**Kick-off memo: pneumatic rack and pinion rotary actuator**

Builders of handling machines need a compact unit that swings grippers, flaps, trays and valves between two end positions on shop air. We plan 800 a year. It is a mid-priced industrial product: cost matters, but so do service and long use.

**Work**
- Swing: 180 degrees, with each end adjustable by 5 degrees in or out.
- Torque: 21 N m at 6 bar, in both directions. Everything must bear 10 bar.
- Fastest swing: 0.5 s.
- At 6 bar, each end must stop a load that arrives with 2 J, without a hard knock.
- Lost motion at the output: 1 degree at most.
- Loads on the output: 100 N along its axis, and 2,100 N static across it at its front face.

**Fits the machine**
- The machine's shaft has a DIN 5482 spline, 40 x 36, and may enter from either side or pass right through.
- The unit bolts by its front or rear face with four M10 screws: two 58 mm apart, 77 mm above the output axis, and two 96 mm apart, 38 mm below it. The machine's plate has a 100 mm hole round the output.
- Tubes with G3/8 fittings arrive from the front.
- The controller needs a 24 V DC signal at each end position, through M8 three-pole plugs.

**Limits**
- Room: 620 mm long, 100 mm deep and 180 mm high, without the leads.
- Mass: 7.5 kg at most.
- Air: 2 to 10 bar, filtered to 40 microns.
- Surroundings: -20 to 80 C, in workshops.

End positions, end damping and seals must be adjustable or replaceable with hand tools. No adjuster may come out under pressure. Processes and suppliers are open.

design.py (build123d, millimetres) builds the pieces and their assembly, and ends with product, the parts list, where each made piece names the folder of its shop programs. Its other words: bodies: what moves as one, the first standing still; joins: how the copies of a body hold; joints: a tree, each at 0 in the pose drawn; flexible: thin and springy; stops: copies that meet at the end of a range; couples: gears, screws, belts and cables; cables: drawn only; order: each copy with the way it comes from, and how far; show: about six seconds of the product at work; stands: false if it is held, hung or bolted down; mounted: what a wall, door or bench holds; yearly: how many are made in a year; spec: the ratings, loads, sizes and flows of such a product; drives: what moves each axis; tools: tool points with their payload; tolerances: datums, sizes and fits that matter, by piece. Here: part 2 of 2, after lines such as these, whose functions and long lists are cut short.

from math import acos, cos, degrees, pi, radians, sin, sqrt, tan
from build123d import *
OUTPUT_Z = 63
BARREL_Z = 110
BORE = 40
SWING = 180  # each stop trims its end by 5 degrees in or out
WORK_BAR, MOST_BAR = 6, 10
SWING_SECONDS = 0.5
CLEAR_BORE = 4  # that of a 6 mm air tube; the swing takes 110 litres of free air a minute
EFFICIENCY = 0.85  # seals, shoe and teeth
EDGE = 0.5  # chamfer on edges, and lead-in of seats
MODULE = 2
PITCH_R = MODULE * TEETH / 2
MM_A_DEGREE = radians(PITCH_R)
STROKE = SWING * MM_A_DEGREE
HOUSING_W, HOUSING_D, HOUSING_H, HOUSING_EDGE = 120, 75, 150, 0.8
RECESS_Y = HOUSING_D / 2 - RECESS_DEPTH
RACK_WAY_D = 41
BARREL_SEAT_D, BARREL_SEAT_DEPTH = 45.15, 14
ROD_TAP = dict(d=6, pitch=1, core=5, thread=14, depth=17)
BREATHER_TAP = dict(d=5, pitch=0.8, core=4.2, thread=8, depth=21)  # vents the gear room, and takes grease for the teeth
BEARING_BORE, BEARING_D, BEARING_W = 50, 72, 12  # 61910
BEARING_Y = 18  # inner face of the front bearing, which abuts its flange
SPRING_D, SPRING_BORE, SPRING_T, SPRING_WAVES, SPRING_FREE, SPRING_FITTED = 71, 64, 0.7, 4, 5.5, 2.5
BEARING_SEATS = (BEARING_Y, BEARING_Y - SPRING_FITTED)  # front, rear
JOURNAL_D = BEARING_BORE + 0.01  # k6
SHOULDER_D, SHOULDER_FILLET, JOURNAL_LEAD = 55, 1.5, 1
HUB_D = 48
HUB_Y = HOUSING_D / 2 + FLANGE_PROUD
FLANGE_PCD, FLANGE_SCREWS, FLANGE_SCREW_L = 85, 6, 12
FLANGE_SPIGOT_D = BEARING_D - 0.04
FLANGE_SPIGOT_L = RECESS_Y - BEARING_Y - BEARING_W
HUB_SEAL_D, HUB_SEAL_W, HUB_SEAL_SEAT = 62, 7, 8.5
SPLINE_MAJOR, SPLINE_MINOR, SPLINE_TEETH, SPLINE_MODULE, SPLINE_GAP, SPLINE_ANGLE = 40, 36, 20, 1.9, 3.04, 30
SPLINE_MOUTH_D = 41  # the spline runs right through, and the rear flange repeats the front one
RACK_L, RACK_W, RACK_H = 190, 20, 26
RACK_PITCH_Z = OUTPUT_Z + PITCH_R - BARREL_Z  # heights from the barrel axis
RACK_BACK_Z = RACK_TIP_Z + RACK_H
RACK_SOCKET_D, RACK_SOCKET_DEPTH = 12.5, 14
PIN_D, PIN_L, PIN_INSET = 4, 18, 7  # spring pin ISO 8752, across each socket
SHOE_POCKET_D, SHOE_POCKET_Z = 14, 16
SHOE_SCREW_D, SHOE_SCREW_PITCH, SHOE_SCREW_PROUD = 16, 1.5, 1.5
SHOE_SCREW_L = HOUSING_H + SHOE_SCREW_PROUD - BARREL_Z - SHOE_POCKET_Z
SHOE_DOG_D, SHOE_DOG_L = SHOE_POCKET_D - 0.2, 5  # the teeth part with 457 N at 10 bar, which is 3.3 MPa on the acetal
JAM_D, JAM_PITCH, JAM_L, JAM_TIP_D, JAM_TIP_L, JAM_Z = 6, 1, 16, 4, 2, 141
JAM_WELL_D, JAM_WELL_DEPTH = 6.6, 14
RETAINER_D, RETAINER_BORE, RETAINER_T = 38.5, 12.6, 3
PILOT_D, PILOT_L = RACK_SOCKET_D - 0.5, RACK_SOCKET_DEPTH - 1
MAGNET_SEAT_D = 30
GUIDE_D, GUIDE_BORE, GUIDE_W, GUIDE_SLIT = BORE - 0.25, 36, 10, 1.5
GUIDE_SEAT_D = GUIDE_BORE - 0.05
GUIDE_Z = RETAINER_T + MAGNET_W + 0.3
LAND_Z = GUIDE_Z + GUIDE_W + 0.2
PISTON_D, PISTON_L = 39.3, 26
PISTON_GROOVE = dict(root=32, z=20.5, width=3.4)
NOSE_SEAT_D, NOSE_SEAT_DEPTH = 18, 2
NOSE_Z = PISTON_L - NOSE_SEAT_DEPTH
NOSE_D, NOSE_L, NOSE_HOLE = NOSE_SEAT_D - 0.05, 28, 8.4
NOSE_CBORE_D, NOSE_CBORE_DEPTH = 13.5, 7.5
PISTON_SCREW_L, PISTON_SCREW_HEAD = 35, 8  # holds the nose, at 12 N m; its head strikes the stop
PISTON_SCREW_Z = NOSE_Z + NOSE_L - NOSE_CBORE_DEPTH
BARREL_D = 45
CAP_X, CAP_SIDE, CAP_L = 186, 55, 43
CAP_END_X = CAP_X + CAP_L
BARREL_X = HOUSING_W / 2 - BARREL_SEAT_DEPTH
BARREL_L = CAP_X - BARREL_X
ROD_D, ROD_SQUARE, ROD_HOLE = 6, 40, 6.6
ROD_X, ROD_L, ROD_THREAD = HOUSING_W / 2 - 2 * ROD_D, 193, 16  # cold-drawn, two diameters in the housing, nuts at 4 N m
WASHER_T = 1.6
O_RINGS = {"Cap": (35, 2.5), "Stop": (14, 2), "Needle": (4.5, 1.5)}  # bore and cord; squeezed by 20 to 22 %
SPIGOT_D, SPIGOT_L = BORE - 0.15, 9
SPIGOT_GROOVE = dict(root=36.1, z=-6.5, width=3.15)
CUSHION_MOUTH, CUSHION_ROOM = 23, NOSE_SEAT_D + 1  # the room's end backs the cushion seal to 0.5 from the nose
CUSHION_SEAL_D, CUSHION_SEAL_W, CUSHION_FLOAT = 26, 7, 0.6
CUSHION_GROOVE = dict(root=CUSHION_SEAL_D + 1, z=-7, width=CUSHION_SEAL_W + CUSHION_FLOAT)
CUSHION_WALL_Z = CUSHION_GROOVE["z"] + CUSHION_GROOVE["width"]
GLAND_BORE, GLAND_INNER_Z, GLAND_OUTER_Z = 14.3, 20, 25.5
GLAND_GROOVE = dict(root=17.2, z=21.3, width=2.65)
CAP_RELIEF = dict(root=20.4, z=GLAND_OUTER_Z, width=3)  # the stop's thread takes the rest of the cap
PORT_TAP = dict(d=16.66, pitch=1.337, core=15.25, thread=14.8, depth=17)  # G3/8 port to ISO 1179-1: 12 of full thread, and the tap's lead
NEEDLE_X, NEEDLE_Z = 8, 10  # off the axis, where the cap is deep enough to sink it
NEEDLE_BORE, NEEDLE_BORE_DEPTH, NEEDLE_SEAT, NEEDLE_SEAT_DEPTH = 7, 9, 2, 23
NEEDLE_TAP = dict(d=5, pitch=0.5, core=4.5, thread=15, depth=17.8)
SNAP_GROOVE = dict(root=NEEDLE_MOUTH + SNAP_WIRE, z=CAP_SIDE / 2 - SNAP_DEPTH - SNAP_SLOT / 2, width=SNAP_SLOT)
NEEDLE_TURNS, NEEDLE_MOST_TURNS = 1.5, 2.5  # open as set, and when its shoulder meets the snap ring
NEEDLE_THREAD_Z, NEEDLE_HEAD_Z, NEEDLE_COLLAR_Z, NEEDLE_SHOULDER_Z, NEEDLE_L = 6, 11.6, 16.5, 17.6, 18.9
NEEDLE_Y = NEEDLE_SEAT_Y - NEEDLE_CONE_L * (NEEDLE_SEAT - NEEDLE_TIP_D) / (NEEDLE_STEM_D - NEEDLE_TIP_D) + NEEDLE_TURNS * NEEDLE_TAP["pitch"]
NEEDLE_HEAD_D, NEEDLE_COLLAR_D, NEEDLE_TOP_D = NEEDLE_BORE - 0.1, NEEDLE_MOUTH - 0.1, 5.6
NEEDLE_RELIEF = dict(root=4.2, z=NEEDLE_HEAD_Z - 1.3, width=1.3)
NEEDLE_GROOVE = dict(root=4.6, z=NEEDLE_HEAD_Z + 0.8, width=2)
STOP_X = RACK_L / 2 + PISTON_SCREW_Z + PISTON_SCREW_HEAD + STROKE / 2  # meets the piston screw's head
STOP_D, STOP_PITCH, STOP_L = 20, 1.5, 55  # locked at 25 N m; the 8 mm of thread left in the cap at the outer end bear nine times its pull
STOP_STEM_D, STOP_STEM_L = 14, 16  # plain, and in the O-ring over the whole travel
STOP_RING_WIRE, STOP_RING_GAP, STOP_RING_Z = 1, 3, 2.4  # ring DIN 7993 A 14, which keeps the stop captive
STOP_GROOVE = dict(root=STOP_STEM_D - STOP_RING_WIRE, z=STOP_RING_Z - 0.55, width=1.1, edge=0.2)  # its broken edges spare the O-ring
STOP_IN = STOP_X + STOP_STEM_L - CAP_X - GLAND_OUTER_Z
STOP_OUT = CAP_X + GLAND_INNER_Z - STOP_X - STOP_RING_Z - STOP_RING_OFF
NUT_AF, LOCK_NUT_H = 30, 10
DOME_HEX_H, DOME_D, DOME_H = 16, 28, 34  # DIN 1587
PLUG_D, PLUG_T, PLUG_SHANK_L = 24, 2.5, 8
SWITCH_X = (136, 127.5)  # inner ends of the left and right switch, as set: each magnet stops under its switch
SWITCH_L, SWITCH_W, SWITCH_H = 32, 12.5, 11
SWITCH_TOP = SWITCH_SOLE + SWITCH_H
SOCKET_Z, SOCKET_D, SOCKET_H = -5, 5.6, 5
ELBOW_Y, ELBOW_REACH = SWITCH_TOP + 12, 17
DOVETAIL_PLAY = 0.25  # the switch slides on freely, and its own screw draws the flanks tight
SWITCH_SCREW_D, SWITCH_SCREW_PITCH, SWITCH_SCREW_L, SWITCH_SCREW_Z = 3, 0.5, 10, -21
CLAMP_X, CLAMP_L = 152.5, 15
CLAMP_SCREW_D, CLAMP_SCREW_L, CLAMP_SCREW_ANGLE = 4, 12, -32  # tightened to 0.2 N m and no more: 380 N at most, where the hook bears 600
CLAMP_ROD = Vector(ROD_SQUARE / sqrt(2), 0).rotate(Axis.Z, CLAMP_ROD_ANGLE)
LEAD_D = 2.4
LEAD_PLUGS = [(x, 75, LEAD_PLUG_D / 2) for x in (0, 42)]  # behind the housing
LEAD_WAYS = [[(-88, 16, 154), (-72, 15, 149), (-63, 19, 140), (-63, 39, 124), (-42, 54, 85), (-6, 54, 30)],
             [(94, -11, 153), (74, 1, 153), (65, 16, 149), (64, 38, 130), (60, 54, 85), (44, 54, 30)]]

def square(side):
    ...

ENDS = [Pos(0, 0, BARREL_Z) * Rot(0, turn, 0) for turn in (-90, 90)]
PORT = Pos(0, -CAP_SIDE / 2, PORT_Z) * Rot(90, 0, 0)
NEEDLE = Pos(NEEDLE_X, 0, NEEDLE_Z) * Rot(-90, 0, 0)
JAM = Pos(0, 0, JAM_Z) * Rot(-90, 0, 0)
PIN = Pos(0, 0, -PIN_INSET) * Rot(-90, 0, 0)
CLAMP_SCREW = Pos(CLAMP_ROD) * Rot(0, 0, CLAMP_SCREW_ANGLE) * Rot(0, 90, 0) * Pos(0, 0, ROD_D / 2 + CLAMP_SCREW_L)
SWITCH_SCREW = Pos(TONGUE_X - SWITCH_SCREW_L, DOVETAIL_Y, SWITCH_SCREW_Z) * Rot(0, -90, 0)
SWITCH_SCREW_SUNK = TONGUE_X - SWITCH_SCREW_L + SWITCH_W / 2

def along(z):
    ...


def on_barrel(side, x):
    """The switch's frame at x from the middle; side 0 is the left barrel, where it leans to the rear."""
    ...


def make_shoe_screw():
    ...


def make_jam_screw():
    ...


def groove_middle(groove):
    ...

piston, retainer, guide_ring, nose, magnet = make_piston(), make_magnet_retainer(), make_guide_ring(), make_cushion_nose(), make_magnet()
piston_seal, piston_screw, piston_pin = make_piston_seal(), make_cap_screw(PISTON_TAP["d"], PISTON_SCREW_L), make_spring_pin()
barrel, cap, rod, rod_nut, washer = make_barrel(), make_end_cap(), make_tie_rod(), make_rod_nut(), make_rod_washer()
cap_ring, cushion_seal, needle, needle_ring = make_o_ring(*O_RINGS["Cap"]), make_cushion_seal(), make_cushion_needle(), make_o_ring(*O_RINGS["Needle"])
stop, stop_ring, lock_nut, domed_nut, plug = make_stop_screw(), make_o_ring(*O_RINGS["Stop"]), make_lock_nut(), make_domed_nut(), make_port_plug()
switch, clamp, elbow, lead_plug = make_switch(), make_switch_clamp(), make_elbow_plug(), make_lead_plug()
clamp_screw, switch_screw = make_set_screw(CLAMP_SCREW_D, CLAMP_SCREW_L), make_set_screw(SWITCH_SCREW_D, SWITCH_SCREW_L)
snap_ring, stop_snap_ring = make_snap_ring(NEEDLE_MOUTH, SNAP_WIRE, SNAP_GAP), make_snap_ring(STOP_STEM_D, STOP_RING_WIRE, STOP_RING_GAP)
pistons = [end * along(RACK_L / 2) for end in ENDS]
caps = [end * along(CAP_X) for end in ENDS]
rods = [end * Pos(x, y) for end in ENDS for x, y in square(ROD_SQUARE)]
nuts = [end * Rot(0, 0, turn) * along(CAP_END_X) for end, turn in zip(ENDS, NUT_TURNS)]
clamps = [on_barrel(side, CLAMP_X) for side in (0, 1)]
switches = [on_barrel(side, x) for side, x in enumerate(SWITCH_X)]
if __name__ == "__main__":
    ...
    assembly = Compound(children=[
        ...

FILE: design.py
        along(BARREL_Z + SHOE_POCKET_Z) * make_shoe_screw(),  # Shoe screw-1
        JAM * along(SHOE_SCREW_D / 2 + JAM_L) * make_jam_screw(),  # Jam screw-1
        *[place * piston for place in pistons],  # Piston
        *[place * retainer for place in pistons],  # Magnet retainer
        *[place * along(RETAINER_T) * magnet for place in pistons],  # Magnet
        *[place * along(GUIDE_Z + 0.1) * guide_ring for place in pistons],  # Guide ring
        *[place * along(groove_middle(PISTON_GROOVE)) * piston_seal for place in pistons],  # Piston seal
        *[place * PIN * piston_pin for place in pistons],  # Piston pin
        *[place * along(NOSE_Z) * nose for place in pistons],  # Cushion nose
        *[place * along(PISTON_SCREW_Z) * piston_screw for place in pistons],  # Piston screw
        *[end * along(BARREL_X) * barrel for end in ENDS],  # Barrel
        *[place * cap for place in caps],  # End cap
        *[place * along(groove_middle(SPIGOT_GROOVE)) * cap_ring for place in caps],  # Cap O-ring
        *[place * along(CUSHION_GROOVE["z"] + CUSHION_FLOAT) * cushion_seal for place in caps],  # Cushion seal
        *[place * NEEDLE * along(NEEDLE_Y) * needle for place in caps],  # Cushion needle
        *[place * NEEDLE * along(NEEDLE_Y + groove_middle(NEEDLE_GROOVE)) * needle_ring for place in caps],  # Needle O-ring
        *[place * NEEDLE * along(groove_middle(SNAP_GROOVE)) * snap_ring for place in caps],  # Snap ring
        *[place * PORT * plug for place in caps],  # Port plug
        *[end * along(STOP_X) * stop for end in ENDS],  # Stop screw
        *[end * along(STOP_X + STOP_RING_Z) * stop_snap_ring for end in ENDS],  # Stop snap ring
        *[place * along(groove_middle(GLAND_GROOVE)) * stop_ring for place in caps],  # Stop O-ring
        *[place * lock_nut for place in nuts],  # Lock nut
        *[place * along(LOCK_NUT_H) * domed_nut for place in nuts],  # Domed nut
        *[place * along(ROD_X) * rod for place in rods],  # Tie rod
        *[place * along(CAP_END_X) * washer for place in rods],  # Rod washer
        *[place * along(CAP_END_X + WASHER_T) * rod_nut for place in rods],  # Rod nut
        *[place * clamp for place in clamps],  # Switch clamp
        *[place * CLAMP_SCREW * clamp_screw for place in clamps],  # Clamp screw
        *[place * switch for place in switches],  # Switch
        *[place * SWITCH_SCREW * switch_screw for place in switches],  # Switch screw
        *[place * Pos(0, SWITCH_TOP, SOCKET_Z) * elbow for place in switches],  # Elbow plug
        *[Pos(*at) * Rot(-90, 0, 0) * lead_plug for at in LEAD_PLUGS],  # Lead plug
    ])


# ================================================================ the product
def thread(male, d, pitch, start, end, place=Location()):
    return {"male": male, "d": d, "pitch": pitch, "from": list((place * along(start)).position), "to": list((place * along(end)).position)}


def both(*names):
    return [f"{name}-{n}" for name in names for n in (1, 2)]


def lead(side):
    """From the elbow plug toward the housing, over the barrel and down behind it to the plug for the machine."""
    start = Plane(on_barrel(side, SWITCH_X[side]) * Pos(0, ELBOW_Y, SOCKET_Z + ELBOW_REACH))
    return {"d": LEAD_D, "finish": "light grey plastic", "through": [
        [f"{SIDES[side][1]} switch", start.origin, start.z_dir], *[["frame", point] for point in LEAD_WAYS[side]], ["frame", LEAD_PLUGS[side], [0, 1, 0]]]}


def screw_joint(name, on, place, pitch, travel, holds_by, **more):
    """A screw or nut that is set by hand; travel is in mm, inward and outward along the place's z."""
    return {"name": name, "type": "screw", "on": on, "moves": name, "at": list(place.position), "axis": list(Plane(place).z_dir), "pitch": pitch,
            "range": [round(360 * mm / pitch) for mm in travel], "holds_by": holds_by, **more}


def settings(n, side, end):
    """With the air off, the domed nut comes off, the lock nut is backed away, and a key turns the stop.
    A screwdriver turns the needle, and the switch slides along its tie rod when the clamp's screw is slack."""
    stop = f"{side} stop"
    lift = [turns * NEEDLE_TAP["pitch"] for turns in (-NEEDLE_TURNS, NEEDLE_MOST_TURNS - NEEDLE_TURNS)]
    on_thread = STOP_X + STOP_L - CAP_END_X - LOCK_NUT_H
    dome = screw_joint(f"{side} dome", stop, end, STOP_PITCH, (0, on_thread + STOP_PITCH), [f"Domed nut-{n}", f"Lock nut-{n}"], comes_out=True)
    off = {dome["name"]: dome["range"][1]}
    inner, outer = SWITCH_X[n - 1], max(SWITCH_X[n - 1] + SWITCH_L, CLAMP_X + CLAMP_L / 2)
    lock = screw_joint(f"{side} lock nut", stop, end, STOP_PITCH, (0, on_thread + LOCK_NUT_H + STOP_PITCH), [f"Lock nut-{n}", f"End cap-{n}"], after=off, comes_out=True)
    return [
        screw_joint(stop, "frame", end, STOP_PITCH, (-STOP_IN, STOP_OUT), [f"Lock nut-{n}", f"End cap-{n}"], after={**off, lock["name"]: 3 * 360}),
        dome,
        lock,
        screw_joint(f"{side} needle", "frame", end * along(CAP_X) * NEEDLE, NEEDLE_TAP["pitch"], lift, [f"Needle O-ring-{n}", f"End cap-{n}"]),
        {"name": f"{side} switch", "type": "slide", "on": "frame", "moves": f"{side} switch", "at": list(end.position), "axis": list(Plane(end).z_dir),
         "range": [HOUSING_W / 2 - inner, CAP_X - outer], "holds_by": [f"Clamp screw-{n}", CLAMPED_RODS[n - 1]]},
    ]


def step(copies, way, travel):
    return {"put": copies if isinstance(copies, list) else [copies], "from": list(way), "travel": travel}


def flange_steps(n):
    out = (0, 2 * n - 3, 0)
    into = [-v for v in out]
    return [
        step([f"Bearing inner ring-{n}", f"Bearing outer ring-{n}"], out, 40),
        *([step("Wave spring-1", out, 25)] if n == 2 else []),
        {"group": f"flange {n}", "steps": [{"put": [f"Flange-{n}"]}, step(f"Hub seal-{n}", into, 15)]},
        step(f"@flange {n}", out, 25),
        step([f"Flange screw-{k + 1}" for k in range((n - 1) * FLANGE_SCREWS, n * FLANGE_SCREWS)], out, 25),
    ]


def cylinder_steps(n):
    out, into, numbers = (2 * n - 3, 0, 0), (3 - 2 * n, 0, 0), range(4 * n - 3, 4 * n + 1)
    return [
        {"group": f"piston {n}", "steps": [
            {"put": [f"Piston-{n}"]}, step(f"Piston seal-{n}", out, 12), step(f"Guide ring-{n}", into, 35), step(f"Magnet-{n}", into, 25),
            step(f"Magnet retainer-{n}", into, 20), step(f"Cushion nose-{n}", out, 10), step(f"Piston screw-{n}", out, 45)]},
        step(f"@piston {n}", out, 20),
        step(f"Piston pin-{n}", (0, 1, 0), 25),
        step(f"Barrel-{n}", out, 115),
        step([f"Tie rod-{k}" for k in numbers], out, 20),
        {"group": f"cap {n}", "steps": [
            {"put": [f"End cap-{n}"]},
            step(f"Stop O-ring-{n}", out, 25), step(f"Stop screw-{n}", out, 35), step(f"Stop snap ring-{n}", into, 30),
            {"group": f"needle {n}", "steps": [{"put": [f"Cushion needle-{n}"]}, step(f"Needle O-ring-{n}", (0, -1, 0), 20)]},
            step(f"@needle {n}", (0, 1, 0), 25), step(f"Snap ring-{n}", (0, 1, 0), 5),
            step(f"Cushion seal-{n}", into, 12), step(f"Cap O-ring-{n}", into, 8)]},
        step(f"@cap {n}", out, 70),
        step([f"Rod washer-{k}" for k in numbers], out, 20),
        step([f"Rod nut-{k}" for k in numbers], out, 20),
        step(f"Lock nut-{n}", out, 30),
        step(f"Domed nut-{n}", out, 20),
        step(f"Port plug-{n}", (0, -1, 0), 15),
    ]


def switch_steps(n):
    frame = on_barrel(n - 1, CLAMP_X)
    toward_rod = (frame * Pos(CLAMP_ROD)).position - frame.position
    return [
        {"group": f"switch {n}", "steps": [
            {"put": [f"Switch clamp-{n}"]}, step(f"Switch-{n}", Plane(frame).z_dir, 40), step(f"Switch screw-{n}", -Plane(frame).x_dir, 15)]},
        step(f"@switch {n}", toward_rod.normalized(), 25),
        step(f"Clamp screw-{n}", Plane(frame * CLAMP_SCREW).z_dir, 18),
        step(f"Elbow plug-{n}", Plane(frame).y_dir, 12),
        step(f"Lead plug-{n}", (0, 0, 1), 20),
    ]


GENERAL, LENGTH_BAND = "ISO 2768-mK", 0.1


def bands(*features):
    return {"general": GENERAL, "features": list(features)}


def fit(d, z, size, ra=None):
    """The band of a diameter about the piece's z axis."""
    return {"at": [d / 2, 0, z], "size": size, **({"ra": ra} if ra else {})}


def seal_seat(groove, size):
    return fit(groove["root"], groove_middle(groove), size, 1.6)


def level(d, z, **more):
    """The band of a face across the piece's z axis."""
    return {"at": [d / 2, 0, z], "place": LENGTH_BAND, **more}


ALUMINIUM, STAINLESS, GEAR_STEEL, ACETAL = "aluminium 6061-T6", "stainless steel 303", "alloy steel 42CrMo4", "acetal (POM)"
NITRILE = {"material": "rubber NBR", "finish": "black rubber"}
BEARING = {"bought": "ball bearing 61910-2RS, 50 x 72 x 12", "material": "bearing steel 100Cr6", "finish": "steel"}
LEAD = {"bought": "sensor lead M8, 3 poles, with elbow socket, 3 x 0.14 mm2, 30 V 2 A", "material": "TPU", "finish": "#1e2624 plastic"}
NEWTONS_A_BAR = 0.1 * pi * BORE ** 2 / 4
TORQUE_A_BAR = EFFICIENCY * NEWTONS_A_BAR * PITCH_R / 1000
SIDES = [(1, "left", ENDS[0]), (2, "right", ENDS[1])]
CLAMPED_RODS = ["Tie rod-1", "Tie rod-7"]  # the upper rear one on the left, the upper front one on the right

product = {
    "name": "Pneumatic rack and pinion rotary actuator",
    "yearly": 800,
    "pieces": {
        "Housing": {"folder": "housing", "material": ALUMINIUM, "finish": "aluminium", "threads": [
            *[thread(False, ROD_D, ROD_TAP["pitch"], 0, -ROD_TAP["thread"], end * Pos(x, y, HOUSING_W / 2)) for end in ENDS for x, y in square(ROD_SQUARE)],
            thread(False, SHOE_SCREW_D, SHOE_SCREW_PITCH, HOUSING_H, BARREL_Z + RACK_WAY_D / 2),
            thread(False, JAM_D, JAM_PITCH, HOUSING_D / 2 - JAM_WELL_DEPTH, SHOE_SCREW_D / 2, JAM)]},
        "Pinion": {"folder": "pinion", "material": GEAR_STEEL, "finish": "steel"},
        "Flange": {"folder": "flange", "material": ALUMINIUM, "finish": "#9fb0b5 anodised aluminium"},
        "Rack": {"folder": "rack", "material": GEAR_STEEL, "finish": "steel"},
        "Guide shoe": {"folder": "guide_shoe", "material": ACETAL, "finish": "white plastic"},
        "Shoe screw": {"folder": "shoe_screw", "material": STAINLESS, "finish": "stainless steel", "threads": [thread(True, SHOE_SCREW_D, SHOE_SCREW_PITCH, SHOE_DOG_L, SHOE_SCREW_L)]},
        "Piston": {"folder": "piston", "material": ALUMINIUM, "finish": "aluminium"},
        "Magnet retainer": {"folder": "magnet_retainer", "material": "aluminium 5052-H32", "finish": "aluminium"},
        "Guide ring": {"folder": "guide_ring", "material": ACETAL, "finish": "white plastic"},
        "Cushion nose": {"folder": "cushion_nose", "material": ALUMINIUM, "finish": "aluminium"},
        "Barrel": {"folder": "barrel", "material": "aluminium 6063-T6", "finish": "aluminium"},
        "End cap": {"folder": "end_cap", "material": ALUMINIUM, "finish": "aluminium", "threads": [
            thread(False, STOP_D, STOP_PITCH, CAP_L, CAP_RELIEF["z"] + CAP_RELIEF["width"]),
            thread(False, PORT_TAP["d"], PORT_TAP["pitch"], 0, -PORT_TAP["thread"], PORT),
            thread(False, NEEDLE_TAP["d"], NEEDLE_TAP["pitch"], -NEEDLE_BORE_DEPTH, -NEEDLE_TAP["thread"], NEEDLE * along(CAP_SIDE / 2))]},
        "Tie rod": {"folder": "tie_rod", "material": STAINLESS, "finish": "stainless steel", "threads": [
            thread(True, ROD_D, ROD_TAP["pitch"], 0, ROD_THREAD), thread(True, ROD_D, ROD_TAP["pitch"], ROD_L - ROD_THREAD, ROD_L)]},
        "Stop screw": {"folder": "stop_screw", "material": STAINLESS, "finish": "stainless steel", "threads": [thread(True, STOP_D, STOP_PITCH, STOP_STEM_L, STOP_L)]},
        "Cushion needle": {"folder": "cushion_needle", "material": "brass C360", "finish": "brass", "threads": [thread(True, NEEDLE_TAP["d"], NEEDLE_TAP["pitch"], NEEDLE_THREAD_Z, NEEDLE_RELIEF["z"])]},
        "Switch clamp": {"folder": "switch_clamp", "material": "PA6-GF30", "finish": "#e8452c plastic"},
        "Bearing inner ring": {**BEARING, "grams": 45},
        "Bearing outer ring": {**BEARING, "grams": 85},
        "Hub seal": {"bought": "rotary shaft lip seal 48 x 62 x 7, NBR", **NITRILE, "grams": 13},
        "Piston seal": {"bought": "double lip pneumatic piston seal 40 x 32 x 3, NBR", **NITRILE, "grams": 2},
        "Cushion seal": {"bought": "floating cushion lip seal 18 x 26 x 7, NBR", **NITRILE, "grams": 2.3},
        **{f"{name} O-ring": {"bought": f"ORING {bore}x{cord}", **NITRILE} for name, (bore, cord) in O_RINGS.items()},
        "Snap ring": {"bought": "round wire snap ring DIN 7993 B 8", "material": "stainless spring steel 301", "finish": "stainless steel", "flexible": True, "grams": 0.1},
        "Stop snap ring": {"bought": "round wire snap ring DIN 7993 A 14", "material": "stainless spring steel 301", "finish": "stainless steel", "flexible": True, "grams": 0.3},
        "Wave spring": {"bought": f"bearing preload wave spring {SPRING_D} x {SPRING_BORE} x {SPRING_T}, free height {SPRING_FREE}, 180 N at {SPRING_FITTED}",
                        "material": "spring steel", "finish": "blackened steel", "flexible": True, "grams": 4},
        "Piston pin": {"bought": f"slotted spring pin ISO 8752 {PIN_D} x {PIN_L}", "material": "spring steel", "finish": "blackened steel", "grams": 1.1},
        "Jam screw": {"bought": f"socket set screw M{JAM_D} x {JAM_L} with brass tip", "material": "steel", "finish": "blackened steel", "grams": 2.5, "threads": [
            thread(True, JAM_D, JAM_PITCH, 0, JAM_TIP_L - JAM_L)]},
        "Magnet": {"bought": "ring magnet 38.5 x 30.2 x 5, bonded ferrite", "material": "ferrite", "finish": "dark grey plastic", "grams": 8},
        "Flange screw": {"bought": f"ISO4762 M5x{FLANGE_SCREW_L}", "finish": "blackened steel"},
        "Piston screw": {"bought": f"ISO4762 M8x{PISTON_SCREW_L}", "finish": "blackened steel"},
        "Clamp screw": {"bought": f"ISO4026 M{CLAMP_SCREW_D}x{CLAMP_SCREW_L}", "finish": "zinc steel"},
        "Switch screw": {"bought": f"ISO4026 M{SWITCH_SCREW_D}x{SWITCH_SCREW_L}", "finish": "blackened steel"},
        "Rod washer": {"bought": "ISO7089 M6", "finish": "zinc steel"},
        "Rod nut": {"bought": "ISO7040 M6", "finish": "zinc steel"},
        "Lock nut": {"bought": "ISO4035 M20x1.5", "finish": "zinc steel"},
        "Domed nut": {"bought": "domed cap nut M20 x 1.5, 30 across flats, 34 high", "material": "steel", "finish": "zinc steel", "grams": 104, "threads": [thread(False, STOP_D, STOP_PITCH, 0, 21)]},
        "Port plug": {"bought": "threaded protective port plug G3/8", "material": "HDPE", "finish": "#d81a1c plastic", "grams": 2, "threads": [thread(True, PORT_TAP["d"], PORT_TAP["pitch"], 0, -PLUG_SHANK_L)]},
        "Breather": {"bought": "sintered bronze breather vent M5", "material": "brass", "finish": "brass", "grams": 2, "threads": [thread(True, BREATHER_TAP["d"], BREATHER_TAP["pitch"], 0, -5)]},
        "Switch": {"bought": "magnetic cylinder position sensor, reed, 24 V DC 100 mA, with lamps and M8 connector", "material": "PA6", "finish": "#26302d plastic", "grams": 9, "threads": [
            thread(False, SWITCH_SCREW_D, SWITCH_SCREW_PITCH, SWITCH_SCREW_SUNK, DOVETAIL_PLAY - SWITCH_SCREW_L, SWITCH_SCREW)]},
        "Elbow plug": {**LEAD, "grams": 5},
        "Lead plug": {**LEAD, "bought": "straight cable plug M8, 3 poles, 30 V 2 A", "grams": 6},
    },
    "bodies": {
        "frame": ["Housing-1"],
        "rack": ["Rack-1", *both("Piston", "Magnet retainer", "Magnet", "Guide ring", "Piston seal", "Piston pin", "Cushion nose", "Piston screw")],
        "output": ["Pinion-1", *both("Bearing inner ring")],
        "shoe screw": ["Shoe screw-1"],
        **{f"{side} stop": [f"Stop screw-{n}", f"Stop snap ring-{n}"] for n, side, end in SIDES},
        **{f"{side} lock nut": [f"Lock nut-{n}"] for n, side, end in SIDES},
        **{f"{side} dome": [f"Domed nut-{n}"] for n, side, end in SIDES},
        **{f"{side} needle": [f"Cushion needle-{n}", f"Needle O-ring-{n}"] for n, side, end in SIDES},
        **{f"{side} switch": [f"{name}-{n}" for name in ("Switch clamp", "Clamp screw", "Switch", "Switch screw", "Elbow plug")] for n, side, end in SIDES},
    },
    "joins": [
        *[["Pinion-1", f"Bearing inner ring-{n}", "press"] for n in (1, 2)],
        *[[f"Flange-{n}", f"Hub seal-{n}", "press"] for n in (1, 2)],
        *[[f"Switch-{n}", f"Elbow plug-{n}", "snap"] for n in (1, 2)],
        *[[f"End cap-{n}", f"Snap ring-{n}", "snap"] for n in (1, 2)],
        *[[f"Stop screw-{n}", f"Stop snap ring-{n}", "snap"] for n in (1, 2)],
        *[[copy, "Rack-1", "press"] for copy in both("Piston pin")],
        *[[f"Tie rod-{n}", "Housing-1", "glue"] for n in range(1, 9)],
        *[[f"Flange screw-{k + 1}", "Housing-1", "glue"] for k in range(2 * FLANGE_SCREWS)],
        *[[f"Piston screw-{n}", f"Piston-{n}", "glue"] for n in (1, 2)],
    ],
    # The swing is given with the stops in the middle of their travel; with both trimmed out it is 190 degrees
    "joints": [
        {"name": "output", "type": "hinge", "on": "frame", "moves": "output", "at": [0, 0, OUTPUT_Z], "axis": [0, 1, 0], "range": [-SWING / 2, SWING / 2]},
        {"name": "rack", "type": "slide", "on": "frame", "moves": "rack", "at": [0, 0, BARREL_Z], "axis": [1, 0, 0], "range": [-STROKE / 2, STROKE / 2]},
        screw_joint("shoe screw", "frame", along(HOUSING_H), SHOE_SCREW_PITCH, (0, SHOE_SCREW_L - SHOE_DOG_L), ["Jam screw-1", "Shoe screw-1"], comes_out=True),
        *[joint for side in SIDES for joint in settings(*side)],
    ],
    "couples": [{"follows": "output", "drive": "rack", "ratio": 1 / MM_A_DEGREE, "between": ["Pinion-1", "Rack-1"]}],
    "stops": [
        {"joint": "rack", "at": -STROKE / 2, "between": ["Piston screw-1", "Stop screw-1"]},
        {"joint": "rack", "at": STROKE / 2, "between": ["Piston screw-2", "Stop screw-2"]},
        {"joint": "shoe screw", "at": 0, "between": ["Shoe screw-1", "Guide shoe-1"]},
        *[{"joint": f"{side} stop", "at": round(360 * mm / STOP_PITCH), "between": [f"{piece}-{n}", f"End cap-{n}"]}
          for n, side, end in SIDES for mm, piece in ((-STOP_IN, "Stop screw"), (STOP_OUT, "Stop snap ring"))],
        *[{"joint": f"{side} needle", "at": -360 * NEEDLE_TURNS, "between": [f"Cushion needle-{n}", f"End cap-{n}"]} for n, side, end in SIDES],
        *[{"joint": f"{side} needle", "at": 360 * (NEEDLE_MOST_TURNS - NEEDLE_TURNS), "between": [f"Cushion needle-{n}", f"Snap ring-{n}"]} for n, side, end in SIDES],
    ],
    # Each piston pushes 754 N at 6 bar, which is 21 N m at the output; air holds the rack on its stop.
    "drives": [{"joint": "rack", "by": ["Barrel-1", "Piston-1"], "rated": int(WORK_BAR * NEWTONS_A_BAR), "peak": int(MOST_BAR * NEWTONS_A_BAR),
                "speed": round(STROKE / SWING_SECONDS), "brake": False}],
    "tools": [{"on": "Pinion-1", "at": [0, -HUB_Y, OUTPUT_Z], "payload_kg": 10}],
    # Air: 2 to 10 bar from the machine's 5/2 valve, one G3/8 port to each piston; the machine's dump valve is the emergency stop.
    # 24 V DC, 100 mA a switch, from the machine's controller: left switch, left lead, input 1; right switch, right lead, input 2.
    # Each lead has three cores: +24 V (pin 1), 0 V (pin 3) and the signal (pin 4). There is no motor, brake or fan to feed.
    "cables": [lead(0), lead(1)],
    # The rack stands out equally on both sides when the pinion goes in from the rear, its timing mark at twelve o'clock.
    # The shoe is set for least backlash while the rack still slides by hand, and locked; stops, needles and switches are set at the end, under test.
    "order": [
        {"put": ["Housing-1"]},
        step("Breather-1", (1, 0, 0), 12),
        step("Guide shoe-1", (1, 0, 0), 105),
        step("Shoe screw-1", (0, 0, 1), 35),
        step("Rack-1", (1, 0, 0), 165),
        step("Pinion-1", (0, 1, 0), 90),
        *flange_steps(1), *flange_steps(2),
        step("Jam screw-1", (0, 1, 0), 35),
        *cylinder_steps(1), *cylinder_steps(2),
        *switch_steps(1), *switch_steps(2),
    ],
    "show": [
        {"move": {"rack": STROKE / 2}, "seconds": 1},
        {"move": {"rack": -STROKE / 2}, "seconds": 2},
        {"move": {"rack": STROKE / 2}, "seconds": 2},
        {"move": {"rack": 0}, "seconds": 1},
    ],
    # With these bands each O-ring keeps 13 to 24 % of squeeze, and each stop its trim of 5 degrees both ways
    "tolerances": {
        "Housing": {"general": GENERAL, "datums": [[0, -HOUSING_D / 2, BARREL_Z + RACK_WAY_D / 2], [0, -BEARING_Y, OUTPUT_Z - BEARING_D / 2], [0, 0, 0]], "features": [
            {"at": [0, BEARING_Y + BEARING_W / 2, OUTPUT_Z - BEARING_D / 2], "size": "H7", "ra": 0.8},
            *[{"at": [side * (BARREL_X + BARREL_SEAT_DEPTH / 2), 0, BARREL_Z + BARREL_SEAT_D / 2], "size": "H8", "position": 0.06} for side in (-1, 1)],
            *[{"at": [side * BARREL_X, 0, BARREL_Z + (BARREL_SEAT_D + RACK_WAY_D) / 4], "place": LENGTH_BAND} for side in (-1, 1)],
            *[{"at": [0, side * RECESS_Y, OUTPUT_Z - FLANGE_PCD / 2], "place": LENGTH_BAND} for side in (-1, 1)]]},
        "Pinion": bands(*[fit(JOURNAL_D, side * (seat + BEARING_W / 2), "js6", 0.4) for side, seat in zip((1, -1), BEARING_SEATS)],
                        *[fit(HUB_D, side * RECESS_Y, "h9", 0.4) for side in (1, -1)],
                        *[level(SHOULDER_D - 2, side * seat) for side, seat in zip((1, -1), BEARING_SEATS)]),
        "Flange": bands(fit(FLANGE_SPIGOT_D, -FLANGE_SPIGOT_L / 2, "h8"), fit(HUB_SEAL_D, 0, "H8"), level(SPRING_BORE + 2, -FLANGE_SPIGOT_L)),
        "Rack": bands(*[{"at": [side * RACK_L / 2, 0, RACK_PITCH_Z + 2 * MODULE], "place": LENGTH_BAND} for side in (-1, 1)],
                      *[{"at": [side * (RACK_L / 2 - 3), 0, RACK_SOCKET_D / 2], "size": "H12", "position": 0.2} for side in (-1, 1)],
                      {"at": [0, 0, RACK_BACK_Z], "place": 0.03, "ra": 0.4}),
        "Piston": bands(fit(PILOT_D, -2, "h10"), fit(MAGNET_SEAT_D, GUIDE_Z - 2, "h10"), fit(GUIDE_SEAT_D, LAND_Z - 2, "h8"), fit(PISTON_D, LAND_Z + 1, "h10"),
                        seal_seat(PISTON_GROOVE, "h9"), fit(NOSE_SEAT_D, NOSE_Z + 1, "H9"), level(MAGNET_SEAT_D - 4, RETAINER_T), level(NOSE_SEAT_D - 4, NOSE_Z)),
        "Guide ring": bands(fit(GUIDE_D, GUIDE_W / 2, "h10"), fit(GUIDE_BORE, GUIDE_W / 2, "H10"), level(GUIDE_BORE + 2, GUIDE_W)),
        "Cushion nose": bands(fit(NOSE_D, NOSE_L / 2, "h9", 0.8), level(NOSE_CBORE_D - 2, NOSE_L - NOSE_CBORE_DEPTH)),
        "Barrel": bands(fit(BORE, BARREL_L / 2, "H11", 0.4), fit(BARREL_D, BARREL_L / 2, "h11"), level(BARREL_D - 2, BARREL_L)),
        "End cap": bands(fit(SPIGOT_D, -1, "h8"), seal_seat(SPIGOT_GROOVE, "h9"), seal_seat(GLAND_GROOVE, "H9"), fit(GLAND_BORE, GLAND_INNER_Z + 0.6, "H9"),
                         fit(CUSHION_ROOM, NEEDLE_Z / 2, "H11"), level(CUSHION_MOUTH, CUSHION_WALL_Z, ra=1.6),
                         level(CUSHION_ROOM - 2, GLAND_INNER_Z), level(CUSHION_ROOM - 2, GLAND_OUTER_Z),
                         {"at": [NEEDLE_X + NEEDLE_BORE / 2, CAP_SIDE / 2 - NEEDLE_BORE_DEPTH + 2, NEEDLE_Z], "size": "H9", "ra": 0.8}),
        "Stop screw": bands(fit(STOP_STEM_D, STOP_STEM_L / 2, "h9", 0.8), fit(STOP_GROOVE["root"], STOP_RING_Z, "h11"), level(STOP_STEM_D + 2, STOP_STEM_L)),
        "Cushion needle": bands(*[fit(NEEDLE_HEAD_D, z, "h9") for z in (NEEDLE_HEAD_Z + EDGE, NEEDLE_COLLAR_Z - EDGE)], seal_seat(NEEDLE_GROOVE, "h9")),
        "Shoe screw": bands(fit(SHOE_DOG_D, SHOE_DOG_L / 2, "h11")),
        "Guide shoe": bands({"at": [SHOE_POCKET_D / 2, 0, SHOE_POCKET_Z + 1], "size": "H12"}),
    },
    "stands": False,  # bolted to the machine by four M10 screws
    "mounted": ["Housing-1"],
    "spec": {
        "size": [2 * (CAP_END_X + LOCK_NUT_H + DOME_H), None, None],
        "grams": 5700,
        "volts": 24,
        "celsius": [-20, 80],
        "mates": [[cap, "G3/8"] for cap in both("End cap")] + [["Housing-1", "M10"]],
        "work": [{"drive": "rack", "by": "fluid", "out": "output", "travel": SWING, "newtons": round(1000 * WORK_BAR * TORQUE_A_BAR), "rated": round(WORK_BAR * NEWTONS_A_BAR)}],
        "loads": [
            *[{"in": copy, "bar": MOST_BAR} for copy in both("Barrel")],
            {"joint": "output", "newton_metres": round(MOST_BAR * TORQUE_A_BAR)},
            {"on": "Pinion-1", "newtons": 100, "way": [0, 1, 0], "at": [0, -HUB_Y, OUTPUT_Z + SPLINE_MOUTH_D / 2 + 1]},
            {"on": "Pinion-1", "newtons": 2100, "way": [0, 0, -1], "at": [0, -HUB_Y, OUTPUT_Z - SPLINE_MAJOR / 2]},
        ],
        "flows": [{"of": "air", "bar": MOST_BAR, "bore": CLEAR_BORE, "in": list((end * along(CAP_X) * PORT * along(-PORT_TAP["thread"])).position),
                   "out": list((end * along(CAP_X - 3 * SPIGOT_L)).position)} for end in ENDS],
    },
}
